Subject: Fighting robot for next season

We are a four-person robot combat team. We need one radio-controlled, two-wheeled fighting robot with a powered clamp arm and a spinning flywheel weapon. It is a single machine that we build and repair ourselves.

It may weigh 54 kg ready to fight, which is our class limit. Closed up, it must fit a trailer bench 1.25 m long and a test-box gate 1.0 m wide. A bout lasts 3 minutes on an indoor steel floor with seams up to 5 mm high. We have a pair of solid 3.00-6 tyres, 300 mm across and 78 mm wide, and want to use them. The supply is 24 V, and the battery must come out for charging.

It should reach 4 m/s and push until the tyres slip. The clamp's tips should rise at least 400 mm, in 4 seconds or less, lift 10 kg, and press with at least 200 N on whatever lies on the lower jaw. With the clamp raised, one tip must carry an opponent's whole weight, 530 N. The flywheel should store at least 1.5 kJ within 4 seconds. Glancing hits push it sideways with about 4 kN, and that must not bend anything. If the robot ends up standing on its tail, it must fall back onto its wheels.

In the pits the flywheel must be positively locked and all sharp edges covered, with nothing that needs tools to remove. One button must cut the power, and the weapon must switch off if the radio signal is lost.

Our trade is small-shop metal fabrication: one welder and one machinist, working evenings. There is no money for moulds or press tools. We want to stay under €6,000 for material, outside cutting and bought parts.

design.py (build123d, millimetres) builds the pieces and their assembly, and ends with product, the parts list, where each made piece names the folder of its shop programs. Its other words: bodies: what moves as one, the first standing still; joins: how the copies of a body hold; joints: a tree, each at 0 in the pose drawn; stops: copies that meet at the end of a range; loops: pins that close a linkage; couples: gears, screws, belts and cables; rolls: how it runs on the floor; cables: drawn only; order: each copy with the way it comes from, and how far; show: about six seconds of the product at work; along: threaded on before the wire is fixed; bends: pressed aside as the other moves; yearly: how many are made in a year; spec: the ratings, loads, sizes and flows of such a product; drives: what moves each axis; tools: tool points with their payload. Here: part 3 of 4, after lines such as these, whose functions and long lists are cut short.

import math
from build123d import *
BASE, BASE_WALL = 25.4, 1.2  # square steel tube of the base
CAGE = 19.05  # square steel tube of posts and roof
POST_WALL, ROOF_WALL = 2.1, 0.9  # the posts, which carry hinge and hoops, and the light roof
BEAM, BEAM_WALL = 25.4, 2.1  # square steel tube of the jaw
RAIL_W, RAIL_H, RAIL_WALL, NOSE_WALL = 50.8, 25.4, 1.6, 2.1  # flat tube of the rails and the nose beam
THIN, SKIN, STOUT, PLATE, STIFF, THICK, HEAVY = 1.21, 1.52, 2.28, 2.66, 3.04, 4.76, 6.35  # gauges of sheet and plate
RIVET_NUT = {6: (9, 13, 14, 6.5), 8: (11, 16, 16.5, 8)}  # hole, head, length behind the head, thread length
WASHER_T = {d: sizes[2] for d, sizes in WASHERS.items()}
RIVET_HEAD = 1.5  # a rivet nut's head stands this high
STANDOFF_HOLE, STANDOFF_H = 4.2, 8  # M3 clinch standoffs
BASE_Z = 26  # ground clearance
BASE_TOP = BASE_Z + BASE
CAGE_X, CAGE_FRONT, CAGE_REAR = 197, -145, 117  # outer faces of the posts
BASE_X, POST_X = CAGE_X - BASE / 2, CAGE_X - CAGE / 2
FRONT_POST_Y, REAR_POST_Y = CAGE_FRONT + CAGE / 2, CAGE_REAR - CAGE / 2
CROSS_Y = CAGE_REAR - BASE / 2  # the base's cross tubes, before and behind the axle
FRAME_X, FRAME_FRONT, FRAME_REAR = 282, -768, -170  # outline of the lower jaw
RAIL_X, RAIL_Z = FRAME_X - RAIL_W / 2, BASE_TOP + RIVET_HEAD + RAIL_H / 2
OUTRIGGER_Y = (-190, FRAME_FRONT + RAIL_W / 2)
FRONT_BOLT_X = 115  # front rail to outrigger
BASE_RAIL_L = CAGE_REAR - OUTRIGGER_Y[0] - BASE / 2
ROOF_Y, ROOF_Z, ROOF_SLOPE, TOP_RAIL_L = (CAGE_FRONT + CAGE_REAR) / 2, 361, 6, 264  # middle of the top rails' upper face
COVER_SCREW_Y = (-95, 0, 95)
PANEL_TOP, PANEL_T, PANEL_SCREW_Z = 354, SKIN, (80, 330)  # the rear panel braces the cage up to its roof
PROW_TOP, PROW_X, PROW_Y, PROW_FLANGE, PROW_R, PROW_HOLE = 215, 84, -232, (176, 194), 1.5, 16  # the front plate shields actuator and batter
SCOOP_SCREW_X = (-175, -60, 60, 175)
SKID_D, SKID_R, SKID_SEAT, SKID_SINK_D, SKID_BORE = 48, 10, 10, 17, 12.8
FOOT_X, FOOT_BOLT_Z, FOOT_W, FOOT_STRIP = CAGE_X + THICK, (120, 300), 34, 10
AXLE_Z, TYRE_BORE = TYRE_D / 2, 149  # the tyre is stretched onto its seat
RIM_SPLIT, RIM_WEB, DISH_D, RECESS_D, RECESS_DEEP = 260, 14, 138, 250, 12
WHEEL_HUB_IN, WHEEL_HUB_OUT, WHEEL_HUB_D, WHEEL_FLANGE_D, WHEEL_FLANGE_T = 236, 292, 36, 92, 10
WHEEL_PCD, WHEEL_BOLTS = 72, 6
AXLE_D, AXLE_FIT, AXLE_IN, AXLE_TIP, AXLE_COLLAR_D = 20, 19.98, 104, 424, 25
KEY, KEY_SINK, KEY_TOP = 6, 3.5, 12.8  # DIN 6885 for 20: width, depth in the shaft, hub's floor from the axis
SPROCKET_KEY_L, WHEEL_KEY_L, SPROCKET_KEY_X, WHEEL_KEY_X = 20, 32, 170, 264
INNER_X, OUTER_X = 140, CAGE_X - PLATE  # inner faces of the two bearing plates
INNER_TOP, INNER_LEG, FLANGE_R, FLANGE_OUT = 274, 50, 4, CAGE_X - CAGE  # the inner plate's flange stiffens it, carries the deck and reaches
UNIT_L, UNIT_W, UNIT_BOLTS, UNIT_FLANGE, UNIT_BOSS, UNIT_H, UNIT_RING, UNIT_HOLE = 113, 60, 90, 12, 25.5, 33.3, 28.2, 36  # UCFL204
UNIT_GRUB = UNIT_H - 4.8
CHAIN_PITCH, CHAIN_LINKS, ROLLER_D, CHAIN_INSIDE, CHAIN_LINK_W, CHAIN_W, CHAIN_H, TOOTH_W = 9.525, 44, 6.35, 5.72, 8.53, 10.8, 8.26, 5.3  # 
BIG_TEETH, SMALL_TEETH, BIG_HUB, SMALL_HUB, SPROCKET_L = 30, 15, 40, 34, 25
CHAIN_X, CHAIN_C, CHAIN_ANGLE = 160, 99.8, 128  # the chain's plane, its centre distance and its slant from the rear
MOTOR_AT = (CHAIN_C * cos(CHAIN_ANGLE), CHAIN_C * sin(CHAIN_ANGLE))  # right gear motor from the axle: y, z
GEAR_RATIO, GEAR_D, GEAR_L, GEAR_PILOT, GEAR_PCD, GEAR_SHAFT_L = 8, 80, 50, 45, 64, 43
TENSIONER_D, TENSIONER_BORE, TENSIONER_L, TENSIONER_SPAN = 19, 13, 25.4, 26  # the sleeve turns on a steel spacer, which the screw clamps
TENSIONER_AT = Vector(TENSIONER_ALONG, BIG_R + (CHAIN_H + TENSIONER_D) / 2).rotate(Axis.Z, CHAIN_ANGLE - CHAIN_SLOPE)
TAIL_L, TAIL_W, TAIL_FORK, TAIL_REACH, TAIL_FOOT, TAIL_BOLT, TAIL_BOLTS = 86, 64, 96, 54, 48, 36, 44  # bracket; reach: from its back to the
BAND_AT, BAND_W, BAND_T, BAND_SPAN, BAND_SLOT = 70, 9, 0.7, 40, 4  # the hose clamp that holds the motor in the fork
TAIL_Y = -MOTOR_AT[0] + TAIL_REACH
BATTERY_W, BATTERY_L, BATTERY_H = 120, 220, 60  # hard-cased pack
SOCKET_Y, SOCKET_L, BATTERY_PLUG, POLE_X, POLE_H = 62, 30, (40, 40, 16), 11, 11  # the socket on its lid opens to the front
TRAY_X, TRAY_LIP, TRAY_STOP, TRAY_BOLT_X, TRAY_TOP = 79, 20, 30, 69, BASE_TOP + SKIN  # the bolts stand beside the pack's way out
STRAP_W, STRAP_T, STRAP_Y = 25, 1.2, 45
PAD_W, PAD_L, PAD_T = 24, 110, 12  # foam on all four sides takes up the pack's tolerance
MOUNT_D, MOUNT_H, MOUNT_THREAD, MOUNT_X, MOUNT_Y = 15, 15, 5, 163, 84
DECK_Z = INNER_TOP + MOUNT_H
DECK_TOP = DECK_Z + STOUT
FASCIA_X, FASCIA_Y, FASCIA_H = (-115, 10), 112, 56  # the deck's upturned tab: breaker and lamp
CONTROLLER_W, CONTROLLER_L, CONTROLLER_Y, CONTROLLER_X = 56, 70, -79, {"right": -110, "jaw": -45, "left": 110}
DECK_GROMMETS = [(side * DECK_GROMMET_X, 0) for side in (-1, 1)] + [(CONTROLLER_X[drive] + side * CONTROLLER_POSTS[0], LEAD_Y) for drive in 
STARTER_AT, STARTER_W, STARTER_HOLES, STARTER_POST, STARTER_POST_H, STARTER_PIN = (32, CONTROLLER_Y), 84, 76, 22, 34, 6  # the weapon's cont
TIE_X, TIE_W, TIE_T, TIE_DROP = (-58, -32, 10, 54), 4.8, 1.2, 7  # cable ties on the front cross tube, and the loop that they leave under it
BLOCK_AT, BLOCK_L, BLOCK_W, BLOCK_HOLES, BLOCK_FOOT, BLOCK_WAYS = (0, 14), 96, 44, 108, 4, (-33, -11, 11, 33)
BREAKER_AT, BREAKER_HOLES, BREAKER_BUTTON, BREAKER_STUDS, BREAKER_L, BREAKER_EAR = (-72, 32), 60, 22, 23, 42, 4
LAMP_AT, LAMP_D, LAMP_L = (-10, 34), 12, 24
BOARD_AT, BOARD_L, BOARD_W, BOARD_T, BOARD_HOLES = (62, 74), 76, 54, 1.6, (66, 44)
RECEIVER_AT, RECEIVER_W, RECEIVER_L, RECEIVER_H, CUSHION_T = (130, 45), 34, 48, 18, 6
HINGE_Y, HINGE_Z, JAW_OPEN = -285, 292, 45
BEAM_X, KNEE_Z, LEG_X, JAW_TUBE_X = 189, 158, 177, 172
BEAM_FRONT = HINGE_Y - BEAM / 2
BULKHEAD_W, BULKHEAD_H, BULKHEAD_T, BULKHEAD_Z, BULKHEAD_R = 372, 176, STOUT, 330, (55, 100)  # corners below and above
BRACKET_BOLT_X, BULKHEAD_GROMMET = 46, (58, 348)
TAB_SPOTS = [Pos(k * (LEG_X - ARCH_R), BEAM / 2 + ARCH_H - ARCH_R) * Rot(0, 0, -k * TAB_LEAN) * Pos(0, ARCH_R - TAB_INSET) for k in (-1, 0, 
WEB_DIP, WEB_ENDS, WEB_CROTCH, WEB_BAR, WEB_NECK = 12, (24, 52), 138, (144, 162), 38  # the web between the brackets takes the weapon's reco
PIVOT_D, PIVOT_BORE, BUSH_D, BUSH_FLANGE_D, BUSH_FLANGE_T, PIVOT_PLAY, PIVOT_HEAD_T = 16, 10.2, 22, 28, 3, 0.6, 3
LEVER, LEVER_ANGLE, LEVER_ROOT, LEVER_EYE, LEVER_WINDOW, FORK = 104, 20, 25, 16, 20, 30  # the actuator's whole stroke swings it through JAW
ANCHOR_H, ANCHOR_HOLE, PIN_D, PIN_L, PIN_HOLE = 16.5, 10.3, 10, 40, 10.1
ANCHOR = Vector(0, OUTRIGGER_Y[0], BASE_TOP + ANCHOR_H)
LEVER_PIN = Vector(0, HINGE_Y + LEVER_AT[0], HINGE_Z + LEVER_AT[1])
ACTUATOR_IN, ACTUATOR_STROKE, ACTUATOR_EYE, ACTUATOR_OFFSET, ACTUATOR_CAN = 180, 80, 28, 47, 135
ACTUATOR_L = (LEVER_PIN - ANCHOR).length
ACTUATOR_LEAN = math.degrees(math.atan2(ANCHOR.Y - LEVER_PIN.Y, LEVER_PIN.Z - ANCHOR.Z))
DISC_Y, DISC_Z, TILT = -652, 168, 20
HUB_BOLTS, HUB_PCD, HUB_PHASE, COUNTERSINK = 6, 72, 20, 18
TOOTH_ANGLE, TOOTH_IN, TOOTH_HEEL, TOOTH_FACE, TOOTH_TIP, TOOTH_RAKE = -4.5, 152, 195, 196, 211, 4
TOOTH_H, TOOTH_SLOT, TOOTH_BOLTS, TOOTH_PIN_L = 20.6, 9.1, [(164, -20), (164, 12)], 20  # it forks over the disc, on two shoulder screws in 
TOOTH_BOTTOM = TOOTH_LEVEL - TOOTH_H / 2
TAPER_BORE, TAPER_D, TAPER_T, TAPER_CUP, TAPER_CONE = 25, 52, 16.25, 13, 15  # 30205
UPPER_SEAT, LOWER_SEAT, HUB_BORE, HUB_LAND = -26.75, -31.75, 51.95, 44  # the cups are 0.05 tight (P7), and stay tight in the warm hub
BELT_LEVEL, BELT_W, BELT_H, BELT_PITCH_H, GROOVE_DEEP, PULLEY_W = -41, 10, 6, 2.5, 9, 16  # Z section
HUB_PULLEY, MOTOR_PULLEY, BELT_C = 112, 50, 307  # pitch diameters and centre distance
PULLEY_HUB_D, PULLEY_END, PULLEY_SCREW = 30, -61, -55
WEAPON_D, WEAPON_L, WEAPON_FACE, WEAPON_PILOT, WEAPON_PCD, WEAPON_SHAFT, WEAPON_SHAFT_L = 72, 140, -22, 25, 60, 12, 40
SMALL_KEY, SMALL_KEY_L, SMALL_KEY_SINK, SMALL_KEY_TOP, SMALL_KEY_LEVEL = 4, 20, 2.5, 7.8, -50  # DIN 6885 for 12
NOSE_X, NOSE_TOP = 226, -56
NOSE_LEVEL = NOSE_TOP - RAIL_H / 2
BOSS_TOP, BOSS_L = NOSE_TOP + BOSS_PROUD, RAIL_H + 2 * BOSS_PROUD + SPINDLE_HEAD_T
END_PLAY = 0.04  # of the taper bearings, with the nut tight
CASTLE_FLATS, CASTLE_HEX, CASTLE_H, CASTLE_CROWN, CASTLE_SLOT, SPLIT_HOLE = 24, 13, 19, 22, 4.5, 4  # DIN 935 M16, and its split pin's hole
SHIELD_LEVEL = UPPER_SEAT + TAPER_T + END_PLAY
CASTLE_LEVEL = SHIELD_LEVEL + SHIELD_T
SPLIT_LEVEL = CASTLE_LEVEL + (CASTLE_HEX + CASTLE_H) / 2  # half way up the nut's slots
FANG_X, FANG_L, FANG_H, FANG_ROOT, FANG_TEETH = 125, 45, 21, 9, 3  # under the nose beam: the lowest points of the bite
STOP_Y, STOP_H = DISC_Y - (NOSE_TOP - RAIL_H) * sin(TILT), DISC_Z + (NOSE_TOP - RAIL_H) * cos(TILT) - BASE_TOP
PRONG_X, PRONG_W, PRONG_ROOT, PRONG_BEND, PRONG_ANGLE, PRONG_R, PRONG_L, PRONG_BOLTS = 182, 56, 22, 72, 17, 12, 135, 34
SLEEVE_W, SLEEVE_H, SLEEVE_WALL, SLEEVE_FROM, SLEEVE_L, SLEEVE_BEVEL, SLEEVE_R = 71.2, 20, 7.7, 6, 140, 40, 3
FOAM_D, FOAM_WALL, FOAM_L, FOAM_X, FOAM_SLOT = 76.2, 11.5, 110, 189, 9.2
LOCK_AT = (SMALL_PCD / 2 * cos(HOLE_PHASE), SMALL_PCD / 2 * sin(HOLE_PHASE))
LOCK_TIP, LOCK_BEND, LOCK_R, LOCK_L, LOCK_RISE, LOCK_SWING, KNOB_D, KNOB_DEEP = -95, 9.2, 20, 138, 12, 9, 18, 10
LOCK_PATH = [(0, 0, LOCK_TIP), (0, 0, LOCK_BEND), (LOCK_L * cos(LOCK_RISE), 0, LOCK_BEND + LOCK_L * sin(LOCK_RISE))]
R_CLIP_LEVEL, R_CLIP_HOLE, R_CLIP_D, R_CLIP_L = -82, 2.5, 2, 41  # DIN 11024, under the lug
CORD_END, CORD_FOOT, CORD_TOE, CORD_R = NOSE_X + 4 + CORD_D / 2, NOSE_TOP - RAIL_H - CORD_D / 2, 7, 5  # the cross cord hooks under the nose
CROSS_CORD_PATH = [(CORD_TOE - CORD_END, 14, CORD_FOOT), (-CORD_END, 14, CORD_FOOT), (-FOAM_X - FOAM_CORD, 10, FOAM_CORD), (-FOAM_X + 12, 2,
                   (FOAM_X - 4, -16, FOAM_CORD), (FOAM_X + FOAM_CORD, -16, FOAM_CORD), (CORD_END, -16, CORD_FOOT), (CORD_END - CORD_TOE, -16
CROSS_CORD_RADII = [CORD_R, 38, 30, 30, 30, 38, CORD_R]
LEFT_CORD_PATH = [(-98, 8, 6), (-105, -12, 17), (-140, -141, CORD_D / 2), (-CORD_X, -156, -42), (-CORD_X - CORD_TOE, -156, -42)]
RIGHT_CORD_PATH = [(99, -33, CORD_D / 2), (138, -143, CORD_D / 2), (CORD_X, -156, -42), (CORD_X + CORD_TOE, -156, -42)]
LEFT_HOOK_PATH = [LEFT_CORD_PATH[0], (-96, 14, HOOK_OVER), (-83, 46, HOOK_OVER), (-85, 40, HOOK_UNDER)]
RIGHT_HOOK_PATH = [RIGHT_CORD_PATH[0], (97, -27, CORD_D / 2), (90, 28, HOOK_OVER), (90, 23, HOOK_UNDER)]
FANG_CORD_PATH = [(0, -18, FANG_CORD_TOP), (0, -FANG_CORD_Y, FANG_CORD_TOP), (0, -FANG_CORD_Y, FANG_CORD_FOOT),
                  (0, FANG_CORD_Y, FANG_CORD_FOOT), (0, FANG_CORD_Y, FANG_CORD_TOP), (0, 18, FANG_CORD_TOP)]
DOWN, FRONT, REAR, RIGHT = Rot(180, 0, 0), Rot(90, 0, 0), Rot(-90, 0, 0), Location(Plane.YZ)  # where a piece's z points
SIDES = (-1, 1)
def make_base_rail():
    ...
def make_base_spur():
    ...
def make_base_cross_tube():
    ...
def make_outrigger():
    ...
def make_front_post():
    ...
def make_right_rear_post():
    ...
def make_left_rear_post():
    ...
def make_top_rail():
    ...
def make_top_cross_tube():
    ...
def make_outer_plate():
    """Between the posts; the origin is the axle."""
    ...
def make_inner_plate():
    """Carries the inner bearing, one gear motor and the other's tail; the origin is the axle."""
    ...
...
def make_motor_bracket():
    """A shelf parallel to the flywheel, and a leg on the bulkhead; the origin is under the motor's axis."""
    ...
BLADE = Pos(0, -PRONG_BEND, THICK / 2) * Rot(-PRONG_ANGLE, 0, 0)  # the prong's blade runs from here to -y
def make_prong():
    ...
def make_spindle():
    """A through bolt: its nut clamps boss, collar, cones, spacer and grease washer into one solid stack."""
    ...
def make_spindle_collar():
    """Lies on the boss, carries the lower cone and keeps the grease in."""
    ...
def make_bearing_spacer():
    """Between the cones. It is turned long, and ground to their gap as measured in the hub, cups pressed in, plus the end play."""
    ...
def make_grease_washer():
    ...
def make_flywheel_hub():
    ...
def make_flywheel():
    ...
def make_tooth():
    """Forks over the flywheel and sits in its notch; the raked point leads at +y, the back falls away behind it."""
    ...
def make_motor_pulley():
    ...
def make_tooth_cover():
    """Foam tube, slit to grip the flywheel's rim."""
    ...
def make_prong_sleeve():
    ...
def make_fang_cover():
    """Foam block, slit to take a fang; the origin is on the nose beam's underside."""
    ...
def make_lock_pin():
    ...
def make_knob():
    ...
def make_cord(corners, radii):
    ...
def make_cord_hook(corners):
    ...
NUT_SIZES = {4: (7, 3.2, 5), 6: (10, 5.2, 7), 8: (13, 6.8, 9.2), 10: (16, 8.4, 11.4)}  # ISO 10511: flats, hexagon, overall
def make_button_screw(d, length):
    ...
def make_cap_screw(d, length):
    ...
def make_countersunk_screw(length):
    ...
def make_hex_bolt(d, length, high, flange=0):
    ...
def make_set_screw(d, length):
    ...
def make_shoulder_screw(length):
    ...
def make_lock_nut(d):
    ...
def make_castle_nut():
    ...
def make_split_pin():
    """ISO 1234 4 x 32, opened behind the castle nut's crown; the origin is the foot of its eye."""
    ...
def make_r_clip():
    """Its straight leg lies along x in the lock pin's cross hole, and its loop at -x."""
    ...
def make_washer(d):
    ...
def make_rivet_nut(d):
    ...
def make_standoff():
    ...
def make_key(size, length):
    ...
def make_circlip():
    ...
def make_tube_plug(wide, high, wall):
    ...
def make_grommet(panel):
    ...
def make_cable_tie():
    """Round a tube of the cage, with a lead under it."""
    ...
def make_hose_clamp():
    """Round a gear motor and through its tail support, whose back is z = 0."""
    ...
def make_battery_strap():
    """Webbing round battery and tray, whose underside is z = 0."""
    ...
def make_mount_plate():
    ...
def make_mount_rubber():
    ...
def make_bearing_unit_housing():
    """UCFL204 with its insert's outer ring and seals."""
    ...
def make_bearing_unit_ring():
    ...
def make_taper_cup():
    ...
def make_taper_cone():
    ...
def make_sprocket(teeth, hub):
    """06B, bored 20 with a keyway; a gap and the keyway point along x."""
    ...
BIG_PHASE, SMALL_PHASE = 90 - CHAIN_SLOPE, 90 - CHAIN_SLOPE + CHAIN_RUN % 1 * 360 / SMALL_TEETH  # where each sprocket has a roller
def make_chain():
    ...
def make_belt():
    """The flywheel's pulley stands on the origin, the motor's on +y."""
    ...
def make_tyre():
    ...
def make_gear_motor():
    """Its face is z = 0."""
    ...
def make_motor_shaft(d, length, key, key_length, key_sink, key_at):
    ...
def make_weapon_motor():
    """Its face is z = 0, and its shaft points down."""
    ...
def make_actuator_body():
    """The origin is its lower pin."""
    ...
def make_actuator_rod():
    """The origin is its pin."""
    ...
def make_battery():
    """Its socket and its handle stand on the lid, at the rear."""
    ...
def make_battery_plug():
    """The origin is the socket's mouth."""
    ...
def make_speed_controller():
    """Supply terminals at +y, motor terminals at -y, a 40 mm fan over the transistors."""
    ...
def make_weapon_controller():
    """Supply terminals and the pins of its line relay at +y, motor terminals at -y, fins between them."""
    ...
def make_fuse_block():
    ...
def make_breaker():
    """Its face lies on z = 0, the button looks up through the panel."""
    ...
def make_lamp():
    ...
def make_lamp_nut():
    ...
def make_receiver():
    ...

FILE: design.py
# ================================================================ places
HALVES = [Rot(0, 0, 180), Rot(0, 0, 0)]  # the left drive is the right one turned half round
AXLES = [half * Pos(0, 0, AXLE_Z) * RIGHT for half in HALVES]
PIVOTS = [Pos(0, HINGE_Y, HINGE_Z) * half * RIGHT for half in HALVES]
CHAINS = [axle * Pos(0, 0, CHAIN_X) * Rot(0, 0, CHAIN_ANGLE) for axle in AXLES]
WHEELS = [axle * Rot(0, 0, CHAIN_ANGLE + BIG_PHASE) for axle in AXLES]
GEAR_MOTORS = [axle * Pos(*MOTOR_AT, INNER_X) for axle in AXLES]
GEAR_SHAFTS = [motor * Rot(0, 0, CHAIN_ANGLE + SMALL_PHASE) for motor in GEAR_MOTORS]
BIG_SPROCKETS = [wheel * Pos(0, 0, CHAIN_X) for wheel in WHEELS]
SMALL_SPROCKETS = [shaft * Pos(0, 0, CHAIN_X - INNER_X) for shaft in GEAR_SHAFTS]
UNIT_SEATS = [Pos(0, 0, INNER_X) * DOWN, Pos(0, 0, CAGE_X)]  # inner and outer bearing on an axle
BEARING_UNITS = [axle * seat for axle in AXLES for seat in UNIT_SEATS]
BEARING_RINGS = [wheel * seat for wheel in WHEELS for seat in UNIT_SEATS]
BEARING_BOLTS = [unit * Pos(side * UNIT_BOLTS / 2, 0, -PLATE) * DOWN for unit in BEARING_UNITS for side in SIDES]
TAIL_SUPPORTS = [half * Pos(-INNER_X, -TAIL_Y, AXLE_Z + MOTOR_AT[1]) * REAR for half in HALVES]
TAIL_SCREWS = [support * Pos(-PLATE, side * TAIL_BOLTS / 2, TAIL_BOLT) * RIGHT * DOWN for support in TAIL_SUPPORTS for side in SIDES]
TENSIONERS = [axle * Pos(TENSIONER_AT.X, TENSIONER_AT.Y, INNER_X + PLATE + WASHER_T[8]) for axle in AXLES]
ROOF = Pos(0, ROOF_Y, ROOF_Z) * Rot(ROOF_SLOPE, 0, 0)
COVER_NUTS = [ROOF * Pos(side * POST_X, y, 0) for side in SIDES for y in COVER_SCREW_Y]
PANEL_NUTS = [Pos(side * POST_X, CAGE_REAR, z) * REAR for side in SIDES for z in PANEL_SCREW_Z]
RAIL_SPOTS = [(side * x, y) for x, y in ((RAIL_X, OUTRIGGER_Y[1]), (RAIL_X, OUTRIGGER_Y[0]), (FRONT_BOLT_X, OUTRIGGER_Y[1])) for side in SIDES]  # the first two take the skids
SCOOP_NUTS = [Pos(x, FRAME_FRONT, RAIL_Z) * FRONT for x in SCOOP_SCREW_X]
FOOT_SCREWS = [Pos(0, REAR_POST_Y, z) * half * RIGHT * Pos(0, 0, CAGE_X - POST_WALL) * DOWN for half in HALVES for z in FOOT_BOLT_Z]
TRAY_SCREWS = [Pos(side * TRAY_BOLT_X, end * CROSS_Y, BASE_TOP - BASE_WALL) * DOWN for side in SIDES for end in SIDES]
BATTERY = Pos(0, 0, TRAY_TOP)
BATTERY_PADS = [*[BATTERY * Pos(side * (TRAY_X - PAD_W / 2), 0, 0) for side in SIDES],
                *[BATTERY * Pos(0, y, TRAY_STOP / 2) * facing * Rot(0, 0, 90) for y, facing in ((-CAGE_REAR - SKIN, REAR), (CAGE_REAR + RIVET_HEAD, FRONT))]]  # at the lips, the stop and the rear panel
MOUNTS = [Pos(side * MOUNT_X, end * MOUNT_Y, INNER_TOP) for side in SIDES for end in SIDES]
DECK = Pos(0, 0, DECK_TOP)
FASCIA = Pos(0, FASCIA_Y, DECK_Z)
BREAKER, LAMP = FASCIA * Pos(BREAKER_AT[0], 0, BREAKER_AT[1]) * REAR, FASCIA * Pos(LAMP_AT[0], STOUT, LAMP_AT[1]) * REAR
BREAKER_SCREWS = [BREAKER * Pos(side * BREAKER_HOLES / 2, 0, STOUT) for side in SIDES]
STANDOFFS = [Pos(BOARD_AT[0] + side * BOARD_HOLES[0] / 2, BOARD_AT[1] + end * BOARD_HOLES[1] / 2, DECK_Z) for side in SIDES for end in SIDES]
FORK_X = (-FORK / 2 - THICK, FORK / 2)
PINS = [Pos(pin) * RIGHT * Pos(0, 0, -PIN_L / 2) for pin in (ANCHOR, LEVER_PIN)]
ACTUATOR = Pos(ANCHOR) * Rot(ACTUATOR_LEAN, 0, 0)
BULKHEAD = Pos(0, BEAM_FRONT, HINGE_Z) * FRONT
BRACKET_SCREWS = [BULKHEAD * Pos(side * BRACKET_BOLT_X, 0, BULKHEAD_T + THICK) for side in SIDES]
GROMMETS = [BULKHEAD * Pos(side * BULKHEAD_GROMMET[0], BULKHEAD_GROMMET[1] - HINGE_Z, BULKHEAD_T) for side in SIDES] + [DECK * Pos(x, y, 0) for x, y in DECK_GROMMETS]
TABS = [BULKHEAD * tab * Pos(0, 0, -STIFF) for tab in TAB_SPOTS]
TAB_SCREWS = [tab * Pos(0, 0, STIFF + BULKHEAD_T) for tab in TABS]
DISC = Pos(0, DISC_Y, DISC_Z) * Rot(TILT, 0, 0)
NOSE = DISC * Pos(0, 0, NOSE_LEVEL)
PRONGS = [DISC * Pos(side * PRONG_X, 0, NOSE_TOP) for side in SIDES]
PRONG_SCREWS = [prong * Pos(side * PRONG_BOLTS / 2, 0, THICK) for prong in PRONGS for side in SIDES]
CRUSH_TUBES = [BULKHEAD * Pos(side * BRACKET_BOLT_X, 0, 0) for side in SIDES] + [screw * Pos(0, 0, -THICK) for screw in PRONG_SCREWS]
WEAPON = DISC * Pos(0, BELT_C, 0)
TAPERS = [DISC * Pos(0, 0, LOWER_SEAT) * DOWN, DISC * Pos(0, 0, UPPER_SEAT)]
TEETH = [DISC * Rot(0, 0, TOOTH_ANGLE) * half for half in HALVES]
TOOTH_SEATS = [tooth * Pos(*bolt, TOOTH_BOTTOM + TOOTH_H) for tooth in TEETH for bolt in TOOTH_BOLTS]
LOCK = DISC * Pos(*LOCK_AT) * Rot(0, 0, LOCK_SWING)
FANG_SEATS = [NOSE * Pos(side * FANG_X, 0, -RAIL_H / 2) for side in SIDES]
R_CLIP = LOCK * Pos(0, 0, R_CLIP_LEVEL) * Rot(0, 0, 180)
KEYED = Rot(0, 90, 0)  # a key lies along z in a shaft, on its +x side


def behind(place, grip):
    """Where the nut of a screw sits."""
    return place * Pos(0, 0, -grip) * DOWN


def polar(diameter, count, phase=0):
    return [Rot(0, 0, phase + 360 * k / count) * Pos(diameter / 2, 0, 0) for k in range(count)]


def copies(part, places):
    return [place * part for place in places]


if __name__ == "__main__":
    nut4, nut6, nut8, nut10 = (make_lock_nut(d) for d in NUT_SIZES)
    key, mount_plate, washer8 = make_key(KEY, SPROCKET_KEY_L), make_mount_plate(), make_washer(8)
    assembly = Compound(children=[
        *copies(make_outrigger(), [Pos(0, y, BASE_Z + BASE / 2) for y in OUTRIGGER_Y]),  # Outrigger
        *copies(make_base_rail(), [Pos(side * BASE_X, CAGE_REAR - BASE_RAIL_L / 2, BASE_Z + BASE / 2) for side in SIDES]),  # Base rail
        *copies(make_base_spur(), [Pos(side * BASE_X, sum(OUTRIGGER_Y) / 2, BASE_Z + BASE / 2) for side in SIDES]),  # Base spur
        *copies(make_base_cross_tube(), [Pos(0, end * CROSS_Y, BASE_Z + BASE / 2) for end in SIDES]),  # Base cross tube
        *copies(make_front_post(), [Pos(side * POST_X, FRONT_POST_Y, BASE_TOP) for side in SIDES]),  # Front post
        Pos(-POST_X, REAR_POST_Y, BASE_TOP) * make_left_rear_post(),  # Left rear post-1
        Pos(POST_X, REAR_POST_Y, BASE_TOP) * make_right_rear_post(),  # Right rear post-1
        *copies(make_top_rail(), [ROOF * Pos(side * POST_X, 0, -CAGE / 2) for side in SIDES]),  # Top rail
        *copies(make_top_cross_tube(), [ROOF * Pos(0, end * (TOP_RAIL_L - CAGE) / 2, -CAGE / 2) for end in SIDES]),  # Top cross tube
        *copies(make_outer_plate(), [Pos(x, 0, AXLE_Z) * RIGHT for x in (-CAGE_X, OUTER_X)]),  # Outer plate
        *copies(make_inner_plate(), [axle * Pos(0, 0, INNER_X) for axle in AXLES]),  # Inner plate
        *copies(make_hinge_bracket(), [Pos(x, HINGE_Y, HINGE_Z) * RIGHT for x in (-CAGE_X - HEAVY, CAGE_X)]),  # Hinge bracket
        Pos(0, HINGE_Y, HINGE_Z) * Rot(-WEB_DIP, 0, 0) * make_hinge_web(),  # Hinge web-1
        Pos(0, PROW_Y, BASE_TOP) * REAR * make_front_plate(),  # Front plate-1
        *copies(make_jaw_stop(), [Pos(side * PRONG_X, STOP_Y, BASE_TOP) * RIGHT for side in SIDES]),  # Jaw stop
        *copies(make_anchor_lug(), [Pos(x, ANCHOR.Y, ANCHOR.Z) * RIGHT for x in FORK_X]),  # Anchor lug
        *copies(make_hinge_bush(), [pivot * Pos(0, 0, CAGE_X) for pivot in PIVOTS]),  # Hinge bush
        *copies(make_rivet_nut(6), COVER_NUTS + PANEL_NUTS + SCOOP_NUTS),  # Rivet nut M6
        *copies(make_tube_plug(BASE, BASE, BASE_WALL), [Pos(0, y, BASE_Z + BASE / 2) * half * RIGHT * Pos(0, 0, FRAME_X) for y in OUTRIGGER_Y for half in HALVES]),  # Outrigger plug
        *copies(make_side_rail(), [Pos(side * RAIL_X, FRAME_FRONT, RAIL_Z) for side in SIDES]),  # Side rail
        Pos(0, OUTRIGGER_Y[1], RAIL_Z) * make_front_rail(),  # Front rail-1
        *copies(make_rivet_nut(8), [Pos(*spot, RAIL_Z - RAIL_H / 2) * DOWN for spot in RAIL_SPOTS]),  # Rivet nut M8

        *copies(make_skid(), [Pos(*spot) for spot in RAIL_SPOTS[:2]]),  # Skid
        *copies(make_skid_spacer(), [Pos(*spot, BASE_Z - SKID_SEAT) for spot in RAIL_SPOTS[:2]]),  # Skid spacer
        *copies(washer8, [Pos(*spot, BASE_Z - SKID_SEAT) * DOWN for spot in RAIL_SPOTS[:2]]),  # Skid washer
        *copies(make_cap_screw(8, 55), [Pos(*spot, BASE_Z - SKID_SEAT - WASHER_T[8]) * DOWN for spot in RAIL_SPOTS[:2]]),  # Skid screw
        *copies(make_button_screw(8, 20), [Pos(*spot, BASE_TOP - BASE_WALL) * DOWN for spot in RAIL_SPOTS[2:]]),  # Rail screw
        *copies(make_tube_plug(RAIL_W, RAIL_H, RAIL_WALL), [Pos(side * RAIL_X, FRAME_REAR, RAIL_Z) * REAR for side in SIDES]),  # Rail plug
        Pos(0, FRAME_FRONT - RIVET_HEAD, RAIL_Z) * FRONT * make_scoop(),  # Scoop-1
        Pos(0, 0, BASE_TOP) * make_floor_tray(),  # Floor tray-1
        *copies(make_button_screw(6, 12), TRAY_SCREWS),  # Tray screw
        *copies(nut6, [behind(screw, BASE_WALL + SKIN) for screw in TRAY_SCREWS]),  # Tray nut
        ROOF * Pos(0, 0, RIVET_HEAD) * make_cover(),  # Cover-1
        *copies(make_button_screw(6, 18), [nut * Pos(0, 0, RIVET_HEAD + sheet) for nuts, sheet in ((COVER_NUTS, SKIN), (PANEL_NUTS, PANEL_T), (SCOOP_NUTS, STOUT)) for nut in nuts]),  # Armour screw
        Pos(0, CAGE_REAR + RIVET_HEAD + PANEL_T, 0) * FRONT * make_rear_panel(),  # Rear panel-1
        Pos(0, 0, 0) * make_left_hoop(),  # Left hoop-1
        Pos(0, 0, 0) * make_right_hoop(),  # Right hoop-1
        *copies(make_hoop_foot(), [Pos(x, 0, 0) * RIGHT for x in (-FOOT_X, CAGE_X)]),  # Hoop foot
        *copies(make_button_screw(6, 16), FOOT_SCREWS),  # Hoop screw
        *copies(nut6, [behind(screw, THICK + POST_WALL) for screw in FOOT_SCREWS]),  # Hoop nut

        *copies(make_gear_motor(), GEAR_MOTORS),  # Gear motor
        *copies(make_motor_shaft(AXLE_D, GEAR_SHAFT_L, KEY, SPROCKET_KEY_L, KEY_SINK, SPROCKET_KEY_X - INNER_X), GEAR_SHAFTS),  # Gear motor shaft
        *copies(make_cap_screw(6, 16), [motor * Pos(0, 0, PLATE) * spot for motor in GEAR_MOTORS for spot in polar(GEAR_PCD, 4, 45)]),  # Gear motor screw
        *copies(make_tail_support(), TAIL_SUPPORTS),  # Tail support
        *copies(make_button_screw(6, 16), TAIL_SCREWS),  # Tail screw
        *copies(nut6, [behind(screw, PLATE + STOUT) for screw in TAIL_SCREWS]),  # Tail nut
        *copies(make_hose_clamp(), [support * Pos(BAND_AT, 0, 0) for support in TAIL_SUPPORTS]),  # Tail clamp
        *copies(key, [shaft * Pos(AXLE_D / 2 - KEY_SINK, 0, SPROCKET_KEY_X - INNER_X) * KEYED for shaft in GEAR_SHAFTS]),  # Motor key
        *copies(make_sprocket(SMALL_TEETH, SMALL_HUB), SMALL_SPROCKETS),  # Motor sprocket
        *copies(make_sprocket(BIG_TEETH, BIG_HUB), BIG_SPROCKETS),  # Axle sprocket
        *copies(make_set_screw(6, 8), [sprocket * Pos(0, AXLE_FIT / 2 + 8, SPROCKET_L / 2) * REAR for sprocket in SMALL_SPROCKETS + BIG_SPROCKETS]),  # Sprocket set screw
        *copies(make_chain(), CHAINS),  # Chain
        *copies(make_tensioner_spacer(), TENSIONERS),  # Tensioner spacer
        *copies(make_tensioner_sleeve(), TENSIONERS),  # Tensioner sleeve
        *copies(washer8, [spacer * Pos(0, 0, z) for spacer in TENSIONERS for z in (-WASHER_T[8], TENSIONER_SPAN, -PLATE - 2 * WASHER_T[8])]),  # Tensioner washer
        *copies(make_button_screw(8, 45), [behind(spacer, PLATE + 2 * WASHER_T[8]) for spacer in TENSIONERS]),  # Tensioner screw
        *copies(nut8, [spacer * Pos(0, 0, TENSIONER_SPAN + WASHER_T[8]) for spacer in TENSIONERS]),  # Tensioner nut
        *copies(make_bearing_unit_housing(), BEARING_UNITS),  # Bearing unit
        *copies(make_bearing_unit_ring(), BEARING_RINGS),  # Bearing unit ring
        *copies(make_set_screw(6, 5), [ring * Pos(0, AXLE_FIT / 2 + 5, UNIT_GRUB) * REAR for ring in BEARING_RINGS]),  # Bearing set screw
        *copies(make_hex_bolt(10, 30, 6.4), BEARING_BOLTS),  # Bearing bolt
        *copies(make_washer(10), [behind(bolt, PLATE + UNIT_FLANGE) for bolt in BEARING_BOLTS]),  # Bearing washer
        *copies(nut10, [behind(bolt, PLATE + UNIT_FLANGE + WASHER_T[10]) for bolt in BEARING_BOLTS]),  # Bearing nut
        *copies(make_half_axle(), WHEELS),  # Half axle
        *copies(key, [wheel * Pos(AXLE_D / 2 - KEY_SINK, 0, SPROCKET_KEY_X) * KEYED for wheel in WHEELS]),  # Axle key
        *copies(make_key(KEY, WHEEL_KEY_L), [wheel * Pos(AXLE_D / 2 - KEY_SINK, 0, WHEEL_KEY_X) * KEYED for wheel in WHEELS]),  # Wheel key
        *copies(make_wheel_hub(), WHEELS),  # Wheel hub
        *copies(make_inner_rim(), WHEELS),  # Inner rim
        *copies(make_tyre(), WHEELS),  # Tyre
        *copies(make_outer_rim(), WHEELS),  # Outer rim
        *copies(make_wheel_ring(), [wheel * Pos(0, 0, RIM_SPLIT + RIM_WEB) for wheel in WHEELS]),  # Wheel ring
        *copies(make_hex_bolt(6, 40, 6.6, 14.2), [wheel * Pos(0, 0, RIM_SPLIT + RIM_WEB + STOUT) * spot for wheel in WHEELS for spot in polar(WHEEL_PCD, WHEEL_BOLTS)]),  # Wheel bolt
        *copies(make_circlip(), [wheel * Pos(0, 0, WHEEL_HUB_OUT) for wheel in WHEELS]),  # Circlip

        BATTERY * make_battery(),  # Battery-1
        BATTERY * Pos(0, SOCKET_Y, BATTERY_H + POLE_H) * make_battery_plug(),  # Battery plug-1
        *copies(make_battery_strap(), [Pos(0, end * STRAP_Y, BASE_TOP) for end in SIDES]),  # Battery strap
        *copies(make_battery_pad(), BATTERY_PADS),  # Battery pad
        *copies(mount_plate, MOUNTS),  # Mount foot
        *copies(make_mount_rubber(), MOUNTS),  # Mount rubber
        *copies(mount_plate, [mount * Pos(0, 0, MOUNT_H) * DOWN for mount in MOUNTS]),  # Mount head
        *copies(make_button_screw(4, 6), [behind(mount, PLATE) for mount in MOUNTS] + [mount * Pos(0, 0, MOUNT_H + STOUT) for mount in MOUNTS]),  # Mount screw
        Pos(0, 0, DECK_Z) * make_deck(),  # Deck-1
        *copies(make_grommet(STOUT), GROMMETS),  # Grommet
        *copies(make_speed_controller(), [DECK * Pos(x, CONTROLLER_Y, 0) for x in CONTROLLER_X.values()]),  # Speed controller
        DECK * Pos(*STARTER_AT) * make_weapon_controller(),  # Weapon controller-1
        DECK * Pos(*BLOCK_AT) * make_fuse_block(),  # Fuse block-1
        BREAKER * make_breaker(),  # Main breaker-1
        *copies(make_button_screw(4, 12), [DECK * Pos(*spot) for spot in UNIT_SCREWS] + BREAKER_SCREWS),  # Deck screw
        *copies(nut4, [behind(Pos(x, y, DECK_Z), 0) for x, y, _ in UNIT_SCREWS] + [behind(screw, STOUT + BREAKER_EAR) for screw in BREAKER_SCREWS]),  # Deck nut
        LAMP * make_lamp(),  # Power lamp-1
        behind(LAMP, STOUT) * make_lamp_nut(),  # Lamp nut-1
        *copies(make_standoff(), STANDOFFS),  # Standoff
        Pos(*BOARD_AT, DECK_Z + STANDOFF_H) * make_radio_switch_board(),  # Radio switch board-1
        *copies(make_button_screw(3, 6), [standoff * Pos(0, 0, STANDOFF_H + BOARD_T) for standoff in STANDOFFS]),  # Board screw
        DECK * Pos(*RECEIVER_AT) * make_receiver_cushion(),  # Receiver cushion-1
        DECK * Pos(*RECEIVER_AT, CUSHION_T) * make_receiver(),  # Receiver-1
        *copies(make_cable_tie(), [ROOF * Pos(x, (CAGE - TOP_RAIL_L) / 2, -CAGE / 2) for x in TIE_X]),  # Cable tie

        Pos(0, HINGE_Y, HINGE_Z) * make_hinge_beam(),  # Hinge beam-1
        Pos(0, HINGE_Y, KNEE_Z) * make_knee_beam(),  # Knee beam-1
        NOSE * make_nose_beam(),  # Nose beam-1
        *copies(make_crush_tube(), CRUSH_TUBES),  # Crush tube
        *copies(make_jaw_post(), [Pos(k * LEG_X, HINGE_Y, KNEE_Z + BEAM / 2) for k in (-1, 0, 1)]),  # Jaw post
        *copies(make_jaw_tube(), [Pos(k * JAW_TUBE_X, BEAM_FRONT, KNEE_Z) for k in (-1, 0, 1)]),  # Jaw tube
        Pos(0, HINGE_Y, HINGE_Z + BEAM / 2) * make_arch(),  # Arch-1
        *copies(make_horn(), [NOSE * Rot(0, 180, 0), NOSE]),  # Horn
        *copies(make_jaw_brace(), [NOSE * Rot(0, 180, 0), NOSE]),  # Jaw brace
        *copies(make_knee_gusset(), [Pos(side * (LEG_X + JAW_TUBE_X) / 2, HINGE_Y, KNEE_Z) * RIGHT for side in SIDES]),  # Knee gusset
        *copies(make_fang(), [NOSE * Pos(side * FANG_X, 0, -RAIL_H / 2) * RIGHT for side in SIDES]),  # Fang
        *copies(make_lever(), [Pos(x, HINGE_Y, HINGE_Z) * RIGHT for x in FORK_X]),  # Lever
        *copies(make_bulkhead_tab(), TABS),  # Bulkhead tab
        NOSE * Pos(*LOCK_AT, -THICK / 2) * make_lock_lug(),  # Lock lug-1
        *copies(make_beam_plug(), [pivot * Pos(0, 0, BEAM_X) for pivot in PIVOTS]),  # Beam plug
        DISC * Pos(0, 0, BOSS_TOP - BOSS_L) * make_spindle_boss(),  # Spindle boss-1
        *copies(make_tube_plug(BEAM, BEAM, BEAM_WALL), [Pos(0, HINGE_Y, KNEE_Z) * half * RIGHT * Pos(0, 0, BEAM_X) for half in HALVES]),  # Knee plug
        *copies(make_tube_plug(RAIL_W, RAIL_H, NOSE_WALL), [NOSE * half * RIGHT * Pos(0, 0, NOSE_X) for half in HALVES]),  # Nose plug
        *copies(make_pivot_sleeve(), [pivot * Pos(0, 0, CAGE_X + HEAVY + PIVOT_PLAY) for pivot in PIVOTS]),  # Pivot sleeve
        *copies(make_button_screw(10, 35), [pivot * Pos(0, 0, CAGE_X + HEAVY + PIVOT_PLAY + PIVOT_HEAD_T) for pivot in PIVOTS]),  # Pivot screw
        ACTUATOR * make_actuator_body(),  # Actuator-1
        ACTUATOR * Pos(0, 0, ACTUATOR_L) * make_actuator_rod(),  # Actuator rod-1
        *copies(make_shoulder_screw(PIN_L), PINS),  # Actuator pin
        *copies(washer8, [behind(pin, 0) for pin in PINS]),  # Actuator washer
        *copies(nut8, [behind(pin, WASHER_T[8]) for pin in PINS]),  # Actuator nut
        BULKHEAD * make_bulkhead(),  # Bulkhead-1
        *copies(make_button_screw(8, 45), BRACKET_SCREWS),  # Bracket screw
        *copies(make_button_screw(6, 16), TAB_SCREWS),  # Tab screw
        *copies(nut6, [behind(tab, 0) for tab in TABS]),  # Tab nut
        *copies(make_prong(), PRONGS),  # Prong
        *copies(make_button_screw(8, 45), PRONG_SCREWS),  # Prong screw
        *copies(washer8, [behind(tube, BEAM) for tube in CRUSH_TUBES]),  # Beam washer
        *copies(nut8, [behind(tube, BEAM + WASHER_T[8]) for tube in CRUSH_TUBES]),  # Beam nut

        WEAPON * Pos(0, 0, WEAPON_FACE - THICK) * make_motor_bracket(),  # Motor bracket-1
        WEAPON * Pos(0, 0, WEAPON_FACE) * make_weapon_motor(),  # Weapon motor-1
        WEAPON * Pos(0, 0, WEAPON_FACE) * DOWN * make_motor_shaft(WEAPON_SHAFT, WEAPON_SHAFT_L, SMALL_KEY, SMALL_KEY_L, SMALL_KEY_SINK, WEAPON_FACE - SMALL_KEY_LEVEL),  # Weapon motor shaft-1
        *copies(make_washer(5), [behind(WEAPON * spot, THICK - WEAPON_FACE) for spot in polar(WEAPON_PCD, 4, 45)]),  # Weapon motor washer
        *copies(make_button_screw(5, 14), [behind(WEAPON * spot, THICK + WASHER_T[5] - WEAPON_FACE) for spot in polar(WEAPON_PCD, 4, 45)]),  # Weapon motor screw
        WEAPON * Pos(WEAPON_SHAFT / 2 - SMALL_KEY_SINK, 0, SMALL_KEY_LEVEL) * KEYED * make_key(SMALL_KEY, SMALL_KEY_L),  # Pulley key-1
        WEAPON * make_motor_pulley(),  # Motor pulley-1
        WEAPON * Pos(0, WEAPON_SHAFT / 2 + 8, PULLEY_SCREW) * REAR * make_set_screw(5, 8),  # Pulley set screw-1
        DISC * Pos(0, 0, BELT_LEVEL) * make_belt(),  # Belt-1
        DISC * make_spindle(),  # Spindle-1
        DISC * Pos(0, 0, BOSS_TOP) * make_spindle_collar(),  # Spindle collar-1
        DISC * Pos(0, 0, LOWER_SEAT - TAPER_T + TAPER_CONE) * make_bearing_spacer(),  # Bearing spacer-1
        DISC * Pos(0, 0, CASTLE_LEVEL) * make_castle_nut(),  # Spindle nut-1
        DISC * Pos(CASTLE_CROWN / 2, 0, SPLIT_LEVEL) * RIGHT * make_split_pin(),  # Split pin-1
        *copies(make_taper_cone(), [TAPERS[0], TAPERS[1] * Pos(0, 0, END_PLAY)]),  # Bearing cone
        *copies(make_taper_cup(), TAPERS),  # Bearing cup
        DISC * Pos(0, 0, SHIELD_LEVEL) * make_grease_washer(),  # Grease washer-1
        DISC * make_flywheel_hub(),  # Flywheel hub-1
        DISC * make_flywheel(),  # Flywheel-1
        *copies(make_countersunk_screw(25), [DISC * spot for spot in polar(HUB_PCD, HUB_BOLTS, HUB_PHASE)]),  # Flywheel screw
        *copies(make_tooth(), TEETH),  # Tooth
        *copies(make_shoulder_screw(TOOTH_PIN_L), [behind(seat, TOOTH_H - TOOTH_PIN_L) for seat in TOOTH_SEATS]),  # Tooth screw
        *copies(washer8, TOOTH_SEATS),  # Tooth washer
        *copies(nut8, [seat * Pos(0, 0, WASHER_T[8]) for seat in TOOTH_SEATS]),  # Tooth nut

        *copies(make_tooth_cover(), [tooth * Pos(FOAM_X, 0, 0) for tooth in TEETH]),  # Tooth cover
        *copies(make_prong_sleeve(), [prong * BLADE * Pos(0, -SLEEVE_FROM, 0) for prong in PRONGS]),  # Prong sleeve
        LOCK * make_lock_pin(),  # Lock pin-1
        LOCK * Pos(LOCK_PATH[-1]) * Rot(0, 90 - LOCK_RISE, 0) * make_knob(),  # Lock knob-1
        R_CLIP * make_r_clip(),  # Lock clip-1
        DISC * make_cord(CROSS_CORD_PATH, CROSS_CORD_RADII),  # Cross cord-1
        DISC * make_cord(LEFT_CORD_PATH, [CORD_R] * 3),  # Left cord-1
        DISC * make_cord_hook(LEFT_HOOK_PATH),  # Left hook-1
        DISC * make_cord(RIGHT_CORD_PATH, [CORD_R] * 2),  # Right cord-1
        DISC * make_cord_hook(RIGHT_HOOK_PATH),  # Right hook-1
        *copies(make_fang_cover(), FANG_SEATS),  # Fang cover
        *copies(make_cord(FANG_CORD_PATH, [CORD_R] * 4), FANG_SEATS),  # Fang cord
    ])


# ================================================================ the product
TOUGH, ALLOY, SHEET_ALLOY = "alloy steel 42CrMo4", "aluminium 6061-T6", "aluminium 5052-H32"
STRONG, BLACK, YELLOW_ZINC, RED = "structural steel S355", "black paint", "#c4a84e zinc steel", "#b8324a plastic"
MADE = {
    (STRONG, BLACK): ["Outrigger", "Base rail", "Base spur", "Base cross tube", "Front post", "Left rear post", "Right rear post", "Top rail", "Top cross tube", "Anchor lug", "Outer plate", "Inner plate",
                      "Front plate", "Jaw stop"],
    (STRONG, "#c4a84e paint"): ["Hinge bracket", "Hinge web"],
    (STRONG, YELLOW_ZINC): ["Hinge beam", "Knee beam", "Nose beam", "Jaw post", "Jaw tube", "Arch", "Horn", "Lever", "Bulkhead tab", "Lock lug", "Beam plug", "Spindle boss", "Crush tube",
                            "Jaw brace", "Knee gusset", "Fang", "Skid spacer", "Tensioner spacer"],
    (STRONG, "zinc steel"): ["Left hoop", "Right hoop", "Hoop foot"],
    (ALLOY, "aluminium"): ["Side rail", "Front rail", "Wheel hub", "Flywheel hub", "Flywheel", "Motor pulley"],
    (ALLOY, "#8b897d aluminium"): ["Bulkhead"],
    (SHEET_ALLOY, "aluminium"): ["Cover", "Rear panel", "Floor tray", "Deck", "Tail support", "Wheel ring"],
    (SHEET_ALLOY, "#c4a84e aluminium"): ["Scoop"],
    (SHEET_ALLOY, BLACK): ["Motor bracket"],
    (TOUGH, "zinc steel"): ["Lock pin"],
    (TOUGH, "steel"): ["Half axle", "Spindle", "Spindle collar", "Bearing spacer", "Grease washer", "Pivot sleeve"],
    (TOUGH, "blackened steel"): ["Tooth"],
    ("wear steel 450 HB", BLACK): ["Prong"],
    ("phosphor bronze", "bronze"): ["Hinge bush"],
    ("HDPE", RED): ["Inner rim", "Outer rim"],
    ("HDPE", "black plastic"): ["Skid"],
    ("acetal (POM)", "white plastic"): ["Tensioner sleeve"],
    ("foam", "#38383c foam"): ["Battery pad", "Receiver cushion", "Tooth cover", "Prong sleeve", "Fang cover"],
    ("FR4", "green plastic"): ["Radio switch board"],
}
STANDARD = {
    "ISO4762 M8x55": ["Skid screw"], "ISO4762 M6x16": ["Gear motor screw"], "ISO10642 M8x25": ["Flywheel screw"], "ISO4017 M10x30": ["Bearing bolt"],
    "ISO7380 M10x35": ["Pivot screw"], "ISO7380 M8x45": ["Bracket screw", "Tensioner screw", "Prong screw"], "ISO7380 M8x20": ["Rail screw"],
    "ISO7380 M6x18": ["Armour screw"], "ISO7380 M6x16": ["Tail screw", "Tab screw", "Hoop screw"], "ISO7380 M6x12": ["Tray screw"], "ISO7380 M5x14": ["Weapon motor screw"],
    "ISO7380 M4x12": ["Deck screw"], "ISO7380 M4x6": ["Mount screw"], "ISO7045 M3x6": ["Board screw"],
    "ISO4026 M6x8": ["Sprocket set screw"], "ISO4026 M6x5": ["Bearing set screw"], "ISO4026 M5x8": ["Pulley set screw"],
    "ISO7040 M10": ["Bearing nut"], "ISO7040 M8": ["Tensioner nut", "Actuator nut", "Beam nut", "Tooth nut"],
    "ISO7040 M6": ["Tray nut", "Hoop nut", "Tail nut", "Tab nut"], "ISO10511 M4": ["Deck nut"],
    "ISO7089 M10": ["Bearing washer"], "ISO7089 M8": ["Skid washer", "Tensioner washer", "Beam washer", "Actuator washer", "Tooth washer"], "ISO7089 M5": ["Weapon motor washer"],
    "STANDOFF M3x8": ["Standoff"],
}
PITCH = {4: 0.7, 5: 0.8, 6: 1, 8: 1.25, 10: 1.5, 12: 1, 16: 2}


def thread(d, place, start, end, male=False):
    return {"male": male, "d": d, "pitch": PITCH[d], "from": spot(place, 0, 0, start), "to": spot(place, 0, 0, end)}


def spot(place, x=0, y=0, z=0):
    return list((place * Pos(x, y, z)).position)


def way(place, x=0, y=0, z=1):
    return list(Vector(spot(place, x, y, z)) - place.position)


def unit(name, material, finish, grams, *threads, **more):
    return {"bought": name, "material": material, "finish": finish, "grams": grams, **({"threads": list(threads)} if threads else {}), **more}


HERE = Pos()
GEAR_MOTOR = f"planetary gear motor 24 V DC, 2.2 kW peak, 4800 rpm, {GEAR_RATIO}:1, shaft 20"
WEAPON_MOTOR, LINEAR_ACTUATOR = "brushed motor 24 V DC 600 W, 4800 rpm, shaft 12", "self-locking linear actuator 24 V DC 8 A, 2500 N, holds 6000 N at rest, stroke 80, 25 mm/s, with end switches"
BEARING_UNIT, TAPER_BEARING = "two-bolt flange bearing UCFL204, sealed, shaft 20", "taper roller bearing 30205, 25 x 52 x 16.25"
BUFFER, PILOT_LAMP = "rubber buffer mount 15 x 15 M4, two tapped holes 5 deep", "red LED pilot lamp 24 V DC 20 mA, M12 with nut"
CORD, CORD_LENGTHS = "elastic cord 6 mm with hooks, {} long", {"Cross": 450, "Left": 150, "Right": 120, "Fang": 150}
BOUGHT = {
    **{f"Rivet nut M{d}": unit(f"blind rivet nut M{d}, flat head, sheet 0.5-3, steel", "steel", "zinc steel", grams, thread(d, HERE, RIVET_NUT[d][3] - RIVET_NUT[d][2], -RIVET_NUT[d][2])) for d, grams in ((6, 4), (8, 7))},
    **{name: unit(f"ribbed end plug for tube {wide} x {BASE}, wall {wall}", "LDPE", "black plastic", grams) for name, wide, wall, grams in (
        ("Outrigger plug", BASE, BASE_WALL, 4), ("Knee plug", BEAM, BEAM_WALL, 4), ("Rail plug", RAIL_W, RAIL_WALL, 7), ("Nose plug", RAIL_W, NOSE_WALL, 7))},
    **{name: unit(f"parallel key DIN6885 A {size} x {size} x {length}, steel C45", "steel C45", "steel", round(size * size * length / 135, 1))
       for name, size, length in (("Motor key", KEY, SPROCKET_KEY_L), ("Axle key", KEY, SPROCKET_KEY_L), ("Wheel key", KEY, WHEEL_KEY_L), ("Pulley key", SMALL_KEY, SMALL_KEY_L))},
    **{name: unit(f"sprocket 06B-1, {teeth} teeth, bore 20, keyway 6", "steel C45", "steel", grams, thread(6, Pos(0, 0, SPROCKET_L / 2) * REAR, hub / 2, AXLE_D / 2))
       for name, teeth, hub, grams in (("Motor sprocket", SMALL_TEETH, SMALL_HUB, 141), ("Axle sprocket", BIG_TEETH, BIG_HUB, 390))},
    **{f"{name} cord": unit(CORD.format(length), "rubber", "#e8961e rubber", length / 30) for name, length in CORD_LENGTHS.items()},
    **{f"{name} hook": unit(CORD.format(CORD_LENGTHS[name]), "spring steel", "zinc steel", 1.7, flexible=True) for name in ("Left", "Right")},
    "Grommet": unit("rubber grommet for a 12 mm hole, 12 x 8, 2 mm panel", "rubber", "black rubber", 1, flexible=True),
    "Gear motor": unit(GEAR_MOTOR, "steel", "black paint", 4650, *[thread(6, hole, 0, -15) for hole in polar(GEAR_PCD, 4, 45)]),
    "Gear motor shaft": unit(GEAR_MOTOR, "steel", "steel", 150),
    "Weapon motor": unit(WEAPON_MOTOR, "steel", "zinc steel", 1950, *[thread(5, hole, 0, 11) for hole in polar(WEAPON_PCD, 4, 45)]),
    "Weapon motor shaft": unit(WEAPON_MOTOR, "steel", "steel", 50),
    "Actuator": unit(LINEAR_ACTUATOR, "aluminium", "black paint", 1600),
    "Actuator rod": unit(LINEAR_ACTUATOR, "stainless steel", "stainless steel", 250),
    **{name: unit(f"shoulder screw 10 x {length}, M8, ISO 7379, 12.9", "alloy steel", "blackened steel", grams, thread(8, HERE, -2.8, -13, male=True))
       for name, length, grams in (("Actuator pin", PIN_L, 38), ("Tooth screw", TOOTH_PIN_L, 26))},
    "Spindle nut": unit("castle nut DIN 935 M16, class 8, zinc-plated", "steel", "zinc steel", 38, thread(16, HERE, 0, CASTLE_HEX)),
    "Split pin": unit("opened split pin ISO1234 4 x 32, zinc-plated steel", "mild steel", "zinc steel", 3.5, set=True),  # its legs are opened once it is in
    "Lock clip": unit("R-clip 2 mm, for 8 to 10 mm pin, DIN11024, zinc-plated", "spring steel", "zinc steel", 2.4, flexible=True),
    "Bearing unit": unit(BEARING_UNIT, "cast iron", "dark grey paint", 388),
    "Bearing unit ring": unit(BEARING_UNIT, "bearing steel 100Cr6", "steel", 72, thread(6, Pos(0, 0, UNIT_GRUB) * REAR, UNIT_RING / 2, AXLE_D / 2)),
    "Bearing cup": unit(TAPER_BEARING, "bearing steel 100Cr6", "ground steel", 50),
    "Bearing cone": unit(TAPER_BEARING, "bearing steel 100Cr6", "ground steel", 100),
    "Chain": unit(f"roller chain 06B-1, simplex, {CHAIN_LINKS} pitches with its connecting link", "steel", "blackened steel", 170),
    "Belt": unit("V-belt Z, 10 x 6, inside length 850", "rubber", "black rubber", 52),
    "Tyre": unit("puncture-proof foam tyre 3.00-6, 300 x 78", "rubber", "#2c2e2c rubber", 1100),
    "Wheel bolt": unit("hex flange bolt M6 x 40, class 8.8, zinc plated, DIN 6921", "steel", "zinc steel", 11, thread(6, HERE, 0, -40, male=True)),
    "Circlip": unit("shaft circlip DIN 471 20 x 1.2, groove 19 x 1.3", "spring steel", "blackened steel", 1.3, flexible=True),
    "Mount foot": unit(BUFFER, "zinc steel", "zinc steel", 2.3, thread(4, HERE, 0, MOUNT_THREAD)),
    "Mount rubber": unit(BUFFER, "rubber", "black rubber", 2.4),
    "Mount head": unit(BUFFER, "zinc steel", "zinc steel", 2.3, thread(4, HERE, 0, MOUNT_THREAD)),
    "Battery": unit("lithium-polymer battery pack 7S 25.9 V 14 Ah 25 C, hard case, with 250 A fuse, protection board, thermistor and keyed socket", "ABS", "black plastic", 2800),
    "Battery plug": unit("keyed two-pole battery plug 175 A", "PC", "grey plastic", 90),
    "Battery strap": unit("webbing strap 25 wide with cam buckle", "fabric", "black fabric", 45, flexible=True),
    "Speed controller": unit("speed controller 24 V DC 60 A, 120 A peak, reversing, with adjustable current limit, brake and fan", "ABS", "black plastic", 115),
    "Weapon controller": unit("soft-start motor controller 24 V DC 40 A, 80 A peak, with current limit, stall cut-out, brake and line relay (coil 24 V 10 W)", "aluminium", "black paint", 300),
    "Fuse block": unit("fuse block 32 V DC with minus bar, slow MAXI fuses of 80, 80 and 60 A, ATO fuses of 10 and 2 A", "PBT", "black plastic", 165),
    "Main breaker": unit("main switch and thermal circuit breaker 200 A, 48 V DC, push to trip, with auxiliary contact", "PBT", "red plastic", 130),
    "Power lamp": unit(PILOT_LAMP, "PC", "red plastic", 5, thread(12, HERE, 0, -12, male=True)),
    "Lamp nut": unit(PILOT_LAMP, "brass", "nickel", 1.5, thread(12, HERE, 0, 2.5)),
    "Receiver": unit("radio receiver 5 V, four channels, fail-safe", "ABS", "black plastic", 28),

    "Cable tie": unit("nylon cable tie 4.8 wide, trimmed", "PA6", "black plastic", 0.7, flexible=True),
    "Tail clamp": unit("worm-drive hose clamp DIN 3017, 80-100, band 9", "stainless steel", "stainless steel", 24, flexible=True),
    "Lock knob": unit("ball knob 18, bored 9.6", "aluminium", "aluminium", 6),
}
PIECES = {**{name: {"folder": name.lower().replace(" ", "_"), "material": material, "finish": finish} for (material, finish), names in MADE.items() for name in names},
          **{name: {"bought": size, "finish": "zinc steel"} for size, names in STANDARD.items() for name in names}, **BOUGHT}


def of(name, *numbers):
    """Copies by number: of("Skid", 1, 2)."""
    return [f"{name}-{number}" for number in numbers]


def upto(name, last, first=1):
    return of(name, *range(first, last + 1))


def joined(how, firsts, seconds):
    """Each of the first copies with each of the second."""
    return [[a, b, how] for a in firsts for b in seconds]


def paired(how, firsts, seconds):
    return [[a, b, how] for a, b in zip(firsts, seconds, strict=True)]


def two(name):
    return of(name, 1, 2)


REAR_POSTS = ["Left rear post-1", "Right rear post-1"]
JOINS = [  # all welds are TIG, made in a jig
    *joined("weld", two("Base rail") + two("Anchor lug"), ["Outrigger-1"]), *joined("weld", two("Base spur"), two("Outrigger")),
    *joined("weld", two("Base cross tube"), two("Base rail") + two("Inner plate")), *joined("weld", two("Top cross tube"), two("Top rail")),
    *[join for posts in (two("Front post"), REAR_POSTS) for other in ("Base rail", "Top rail", "Outer plate") for join in paired("weld", posts, two(other))],
    *paired("weld", two("Outer plate") + two("Inner plate") + two("Hinge bracket"), two("Base rail") + REAR_POSTS + two("Front post")),
    *joined("weld", ["Hinge web-1"], two("Hinge bracket") + two("Front post")), *joined("weld", ["Front plate-1"], [*two("Front post"), "Outrigger-1"]),
    *paired("weld", ["Left hoop-1", "Right hoop-1", *two("Jaw stop")], two("Hoop foot") + two("Base spur")),
    *joined("weld", upto("Jaw post", 3), ["Hinge beam-1", "Knee beam-1"]), *joined("weld", upto("Jaw tube", 3), ["Knee beam-1", "Nose beam-1"]),
    *joined("weld", ["Arch-1", *two("Lever"), *two("Beam plug")], ["Hinge beam-1"]), *joined("weld", [*two("Horn"), *two("Jaw brace"), *two("Fang"), "Spindle boss-1"], ["Nose beam-1"]),
    *paired("weld", [*two("Horn"), *two("Jaw brace"), *two("Knee gusset"), "Lock lug-1"], of("Jaw tube", 1, 3, 1, 3, 1, 3, 3)),
    *paired("weld", two("Knee gusset"), of("Jaw post", 1, 3)), *joined("weld", upto("Bulkhead tab", 3), ["Arch-1"]),
    *joined("weld", two("Crush tube"), ["Hinge beam-1"]), *joined("weld", upto("Crush tube", 6, 3), ["Nose beam-1"]),  # ground flush
    *paired("crimp", upto("Rivet nut M6", 14), of("Top rail", 1, 1, 1, 2, 2, 2) + sorted(2 * REAR_POSTS) + 4 * ["Front rail-1"]),
    *paired("crimp", upto("Rivet nut M8", 6), of("Side rail", 1, 2, 1, 2) + of("Front rail", 1, 1)),
    *paired("press", upto("Outrigger plug", 4) + two("Rail plug") + two("Knee plug") + two("Nose plug"), of("Outrigger", 1, 1, 2, 2) + two("Side rail") + of("Knee beam", 1, 1) + of("Nose beam", 1, 1)),
    *paired("press", two("Hinge bush") + two("Bearing cup"), two("Hinge bracket") + of("Flywheel hub", 1, 1)),
    *joined("press", upto("Standoff", 4), ["Deck-1"]),
    *paired("glue", upto("Battery pad", 4) + of("Receiver cushion", 1, 1) + ["Lock knob-1"], [*of("Floor tray", 1, 1, 1), "Rear panel-1", "Deck-1", "Receiver-1", "Lock pin-1"]),
    *joined("tie", two("Battery strap"), ["Battery-1", "Floor tray-1"]), ["Battery plug-1", "Battery-1", "press"],
    *paired("clamp", two("Tail clamp") * 2, two("Gear motor") + two("Tail support")), *joined("tie", upto("Cable tie", 4), ["Top cross tube-1"]),
    ["Left cord-1", "Cross cord-1", "tie"],  # it is only looped over the cross cord
    *paired("tie", two("Fang cord"), two("Fang cover")),
]


def wheel_copies(n):
    return [*[f"{name}-{n}" for name in ("Half axle", "Axle key", "Axle sprocket", "Wheel key", "Wheel hub", "Inner rim", "Tyre", "Outer rim", "Wheel ring", "Circlip")], f"Sprocket set screw-{n + 2}",
            *of("Bearing unit ring", 2 * n - 1, 2 * n), *of("Bearing set screw", 2 * n - 1, 2 * n), *upto("Wheel bolt", WHEEL_BOLTS * n, WHEEL_BOLTS * (n - 1) + 1)]


BODIES = {
    "frame": ["Outrigger-1"],
    "left wheel": wheel_copies(1), "right wheel": wheel_copies(2),
    **{f"{side} motor": [f"{name}-{n}" for name in ("Gear motor shaft", "Motor key", "Motor sprocket", "Sprocket set screw")] for n, side in ((1, "left"), (2, "right"))},
    "jaw": [*[f"{name}-1" for name in ("Hinge beam", "Knee beam", "Nose beam", "Arch", "Lock lug", "Spindle boss", "Bulkhead", "Motor bracket", "Weapon motor", "Belt",
                                       "Spindle", "Spindle collar", "Bearing spacer", "Grease washer", "Spindle nut", "Split pin")], "Actuator pin-2", "Actuator washer-2", "Actuator nut-2", *two("Grommet"),
            *[copy for name in ("Horn", "Jaw brace", "Knee gusset", "Fang", "Lever", "Beam plug", "Knee plug", "Nose plug", "Pivot sleeve", "Pivot screw", "Prong", "Bearing cone", "Bracket screw") for copy in two(name)],
            *[copy for name in ("Jaw post", "Jaw tube", "Bulkhead tab", "Tab screw", "Tab nut") for copy in upto(name, 3)],
            *upto("Crush tube", 6), *upto("Beam washer", 6), *upto("Beam nut", 6), *upto("Prong screw", 4), *upto("Weapon motor screw", 4), *upto("Weapon motor washer", 4)],
    "actuator": ["Actuator-1"], "rod": ["Actuator rod-1"],
    "flywheel": ["Flywheel hub-1", "Flywheel-1", *two("Bearing cup"), *two("Tooth"), *upto("Flywheel screw", HUB_BOLTS), *upto("Tooth screw", 4), *upto("Tooth washer", 4), *upto("Tooth nut", 4)],
    "weapon rotor": ["Weapon motor shaft-1", "Pulley key-1", "Motor pulley-1", "Pulley set screw-1"],
    "lock pin": ["Lock pin-1", "Lock knob-1"], "lock clip": ["Lock clip-1"], "cords": ["Cross cord-1", "Left cord-1", "Left hook-1"], "right cord": ["Right cord-1", "Right hook-1"],
    "left cover": ["Tooth cover-1"], "right cover": ["Tooth cover-2"], "left sleeve": ["Prong sleeve-1"], "right sleeve": ["Prong sleeve-2"],
    "left fang cover": ["Fang cover-1", "Fang cord-1"], "right fang cover": ["Fang cover-2", "Fang cord-2"],
}
X, UP = [1, 0, 0], [0, 0, 1]
NORMAL, COVER_WAYS, SLEEVE_WAY = way(DISC), [way(tooth, 1, 0, 0) for tooth in TEETH], way(DISC * BLADE, 0, -1, 0)
ROD_IN, AWAY = ACTUATOR_IN - ACTUATOR_L, 220


def hinge(name, on, at, axis, **more):
    return {"name": name, "type": "hinge", "on": on, "moves": name, "at": at, "axis": axis, **more}


def taken_off(name, at, axis, **more):
    return {"name": name, "type": "slide", "on": "jaw", "moves": name, "at": at, "axis": axis, "range": [0, AWAY], "loose": True, **more}
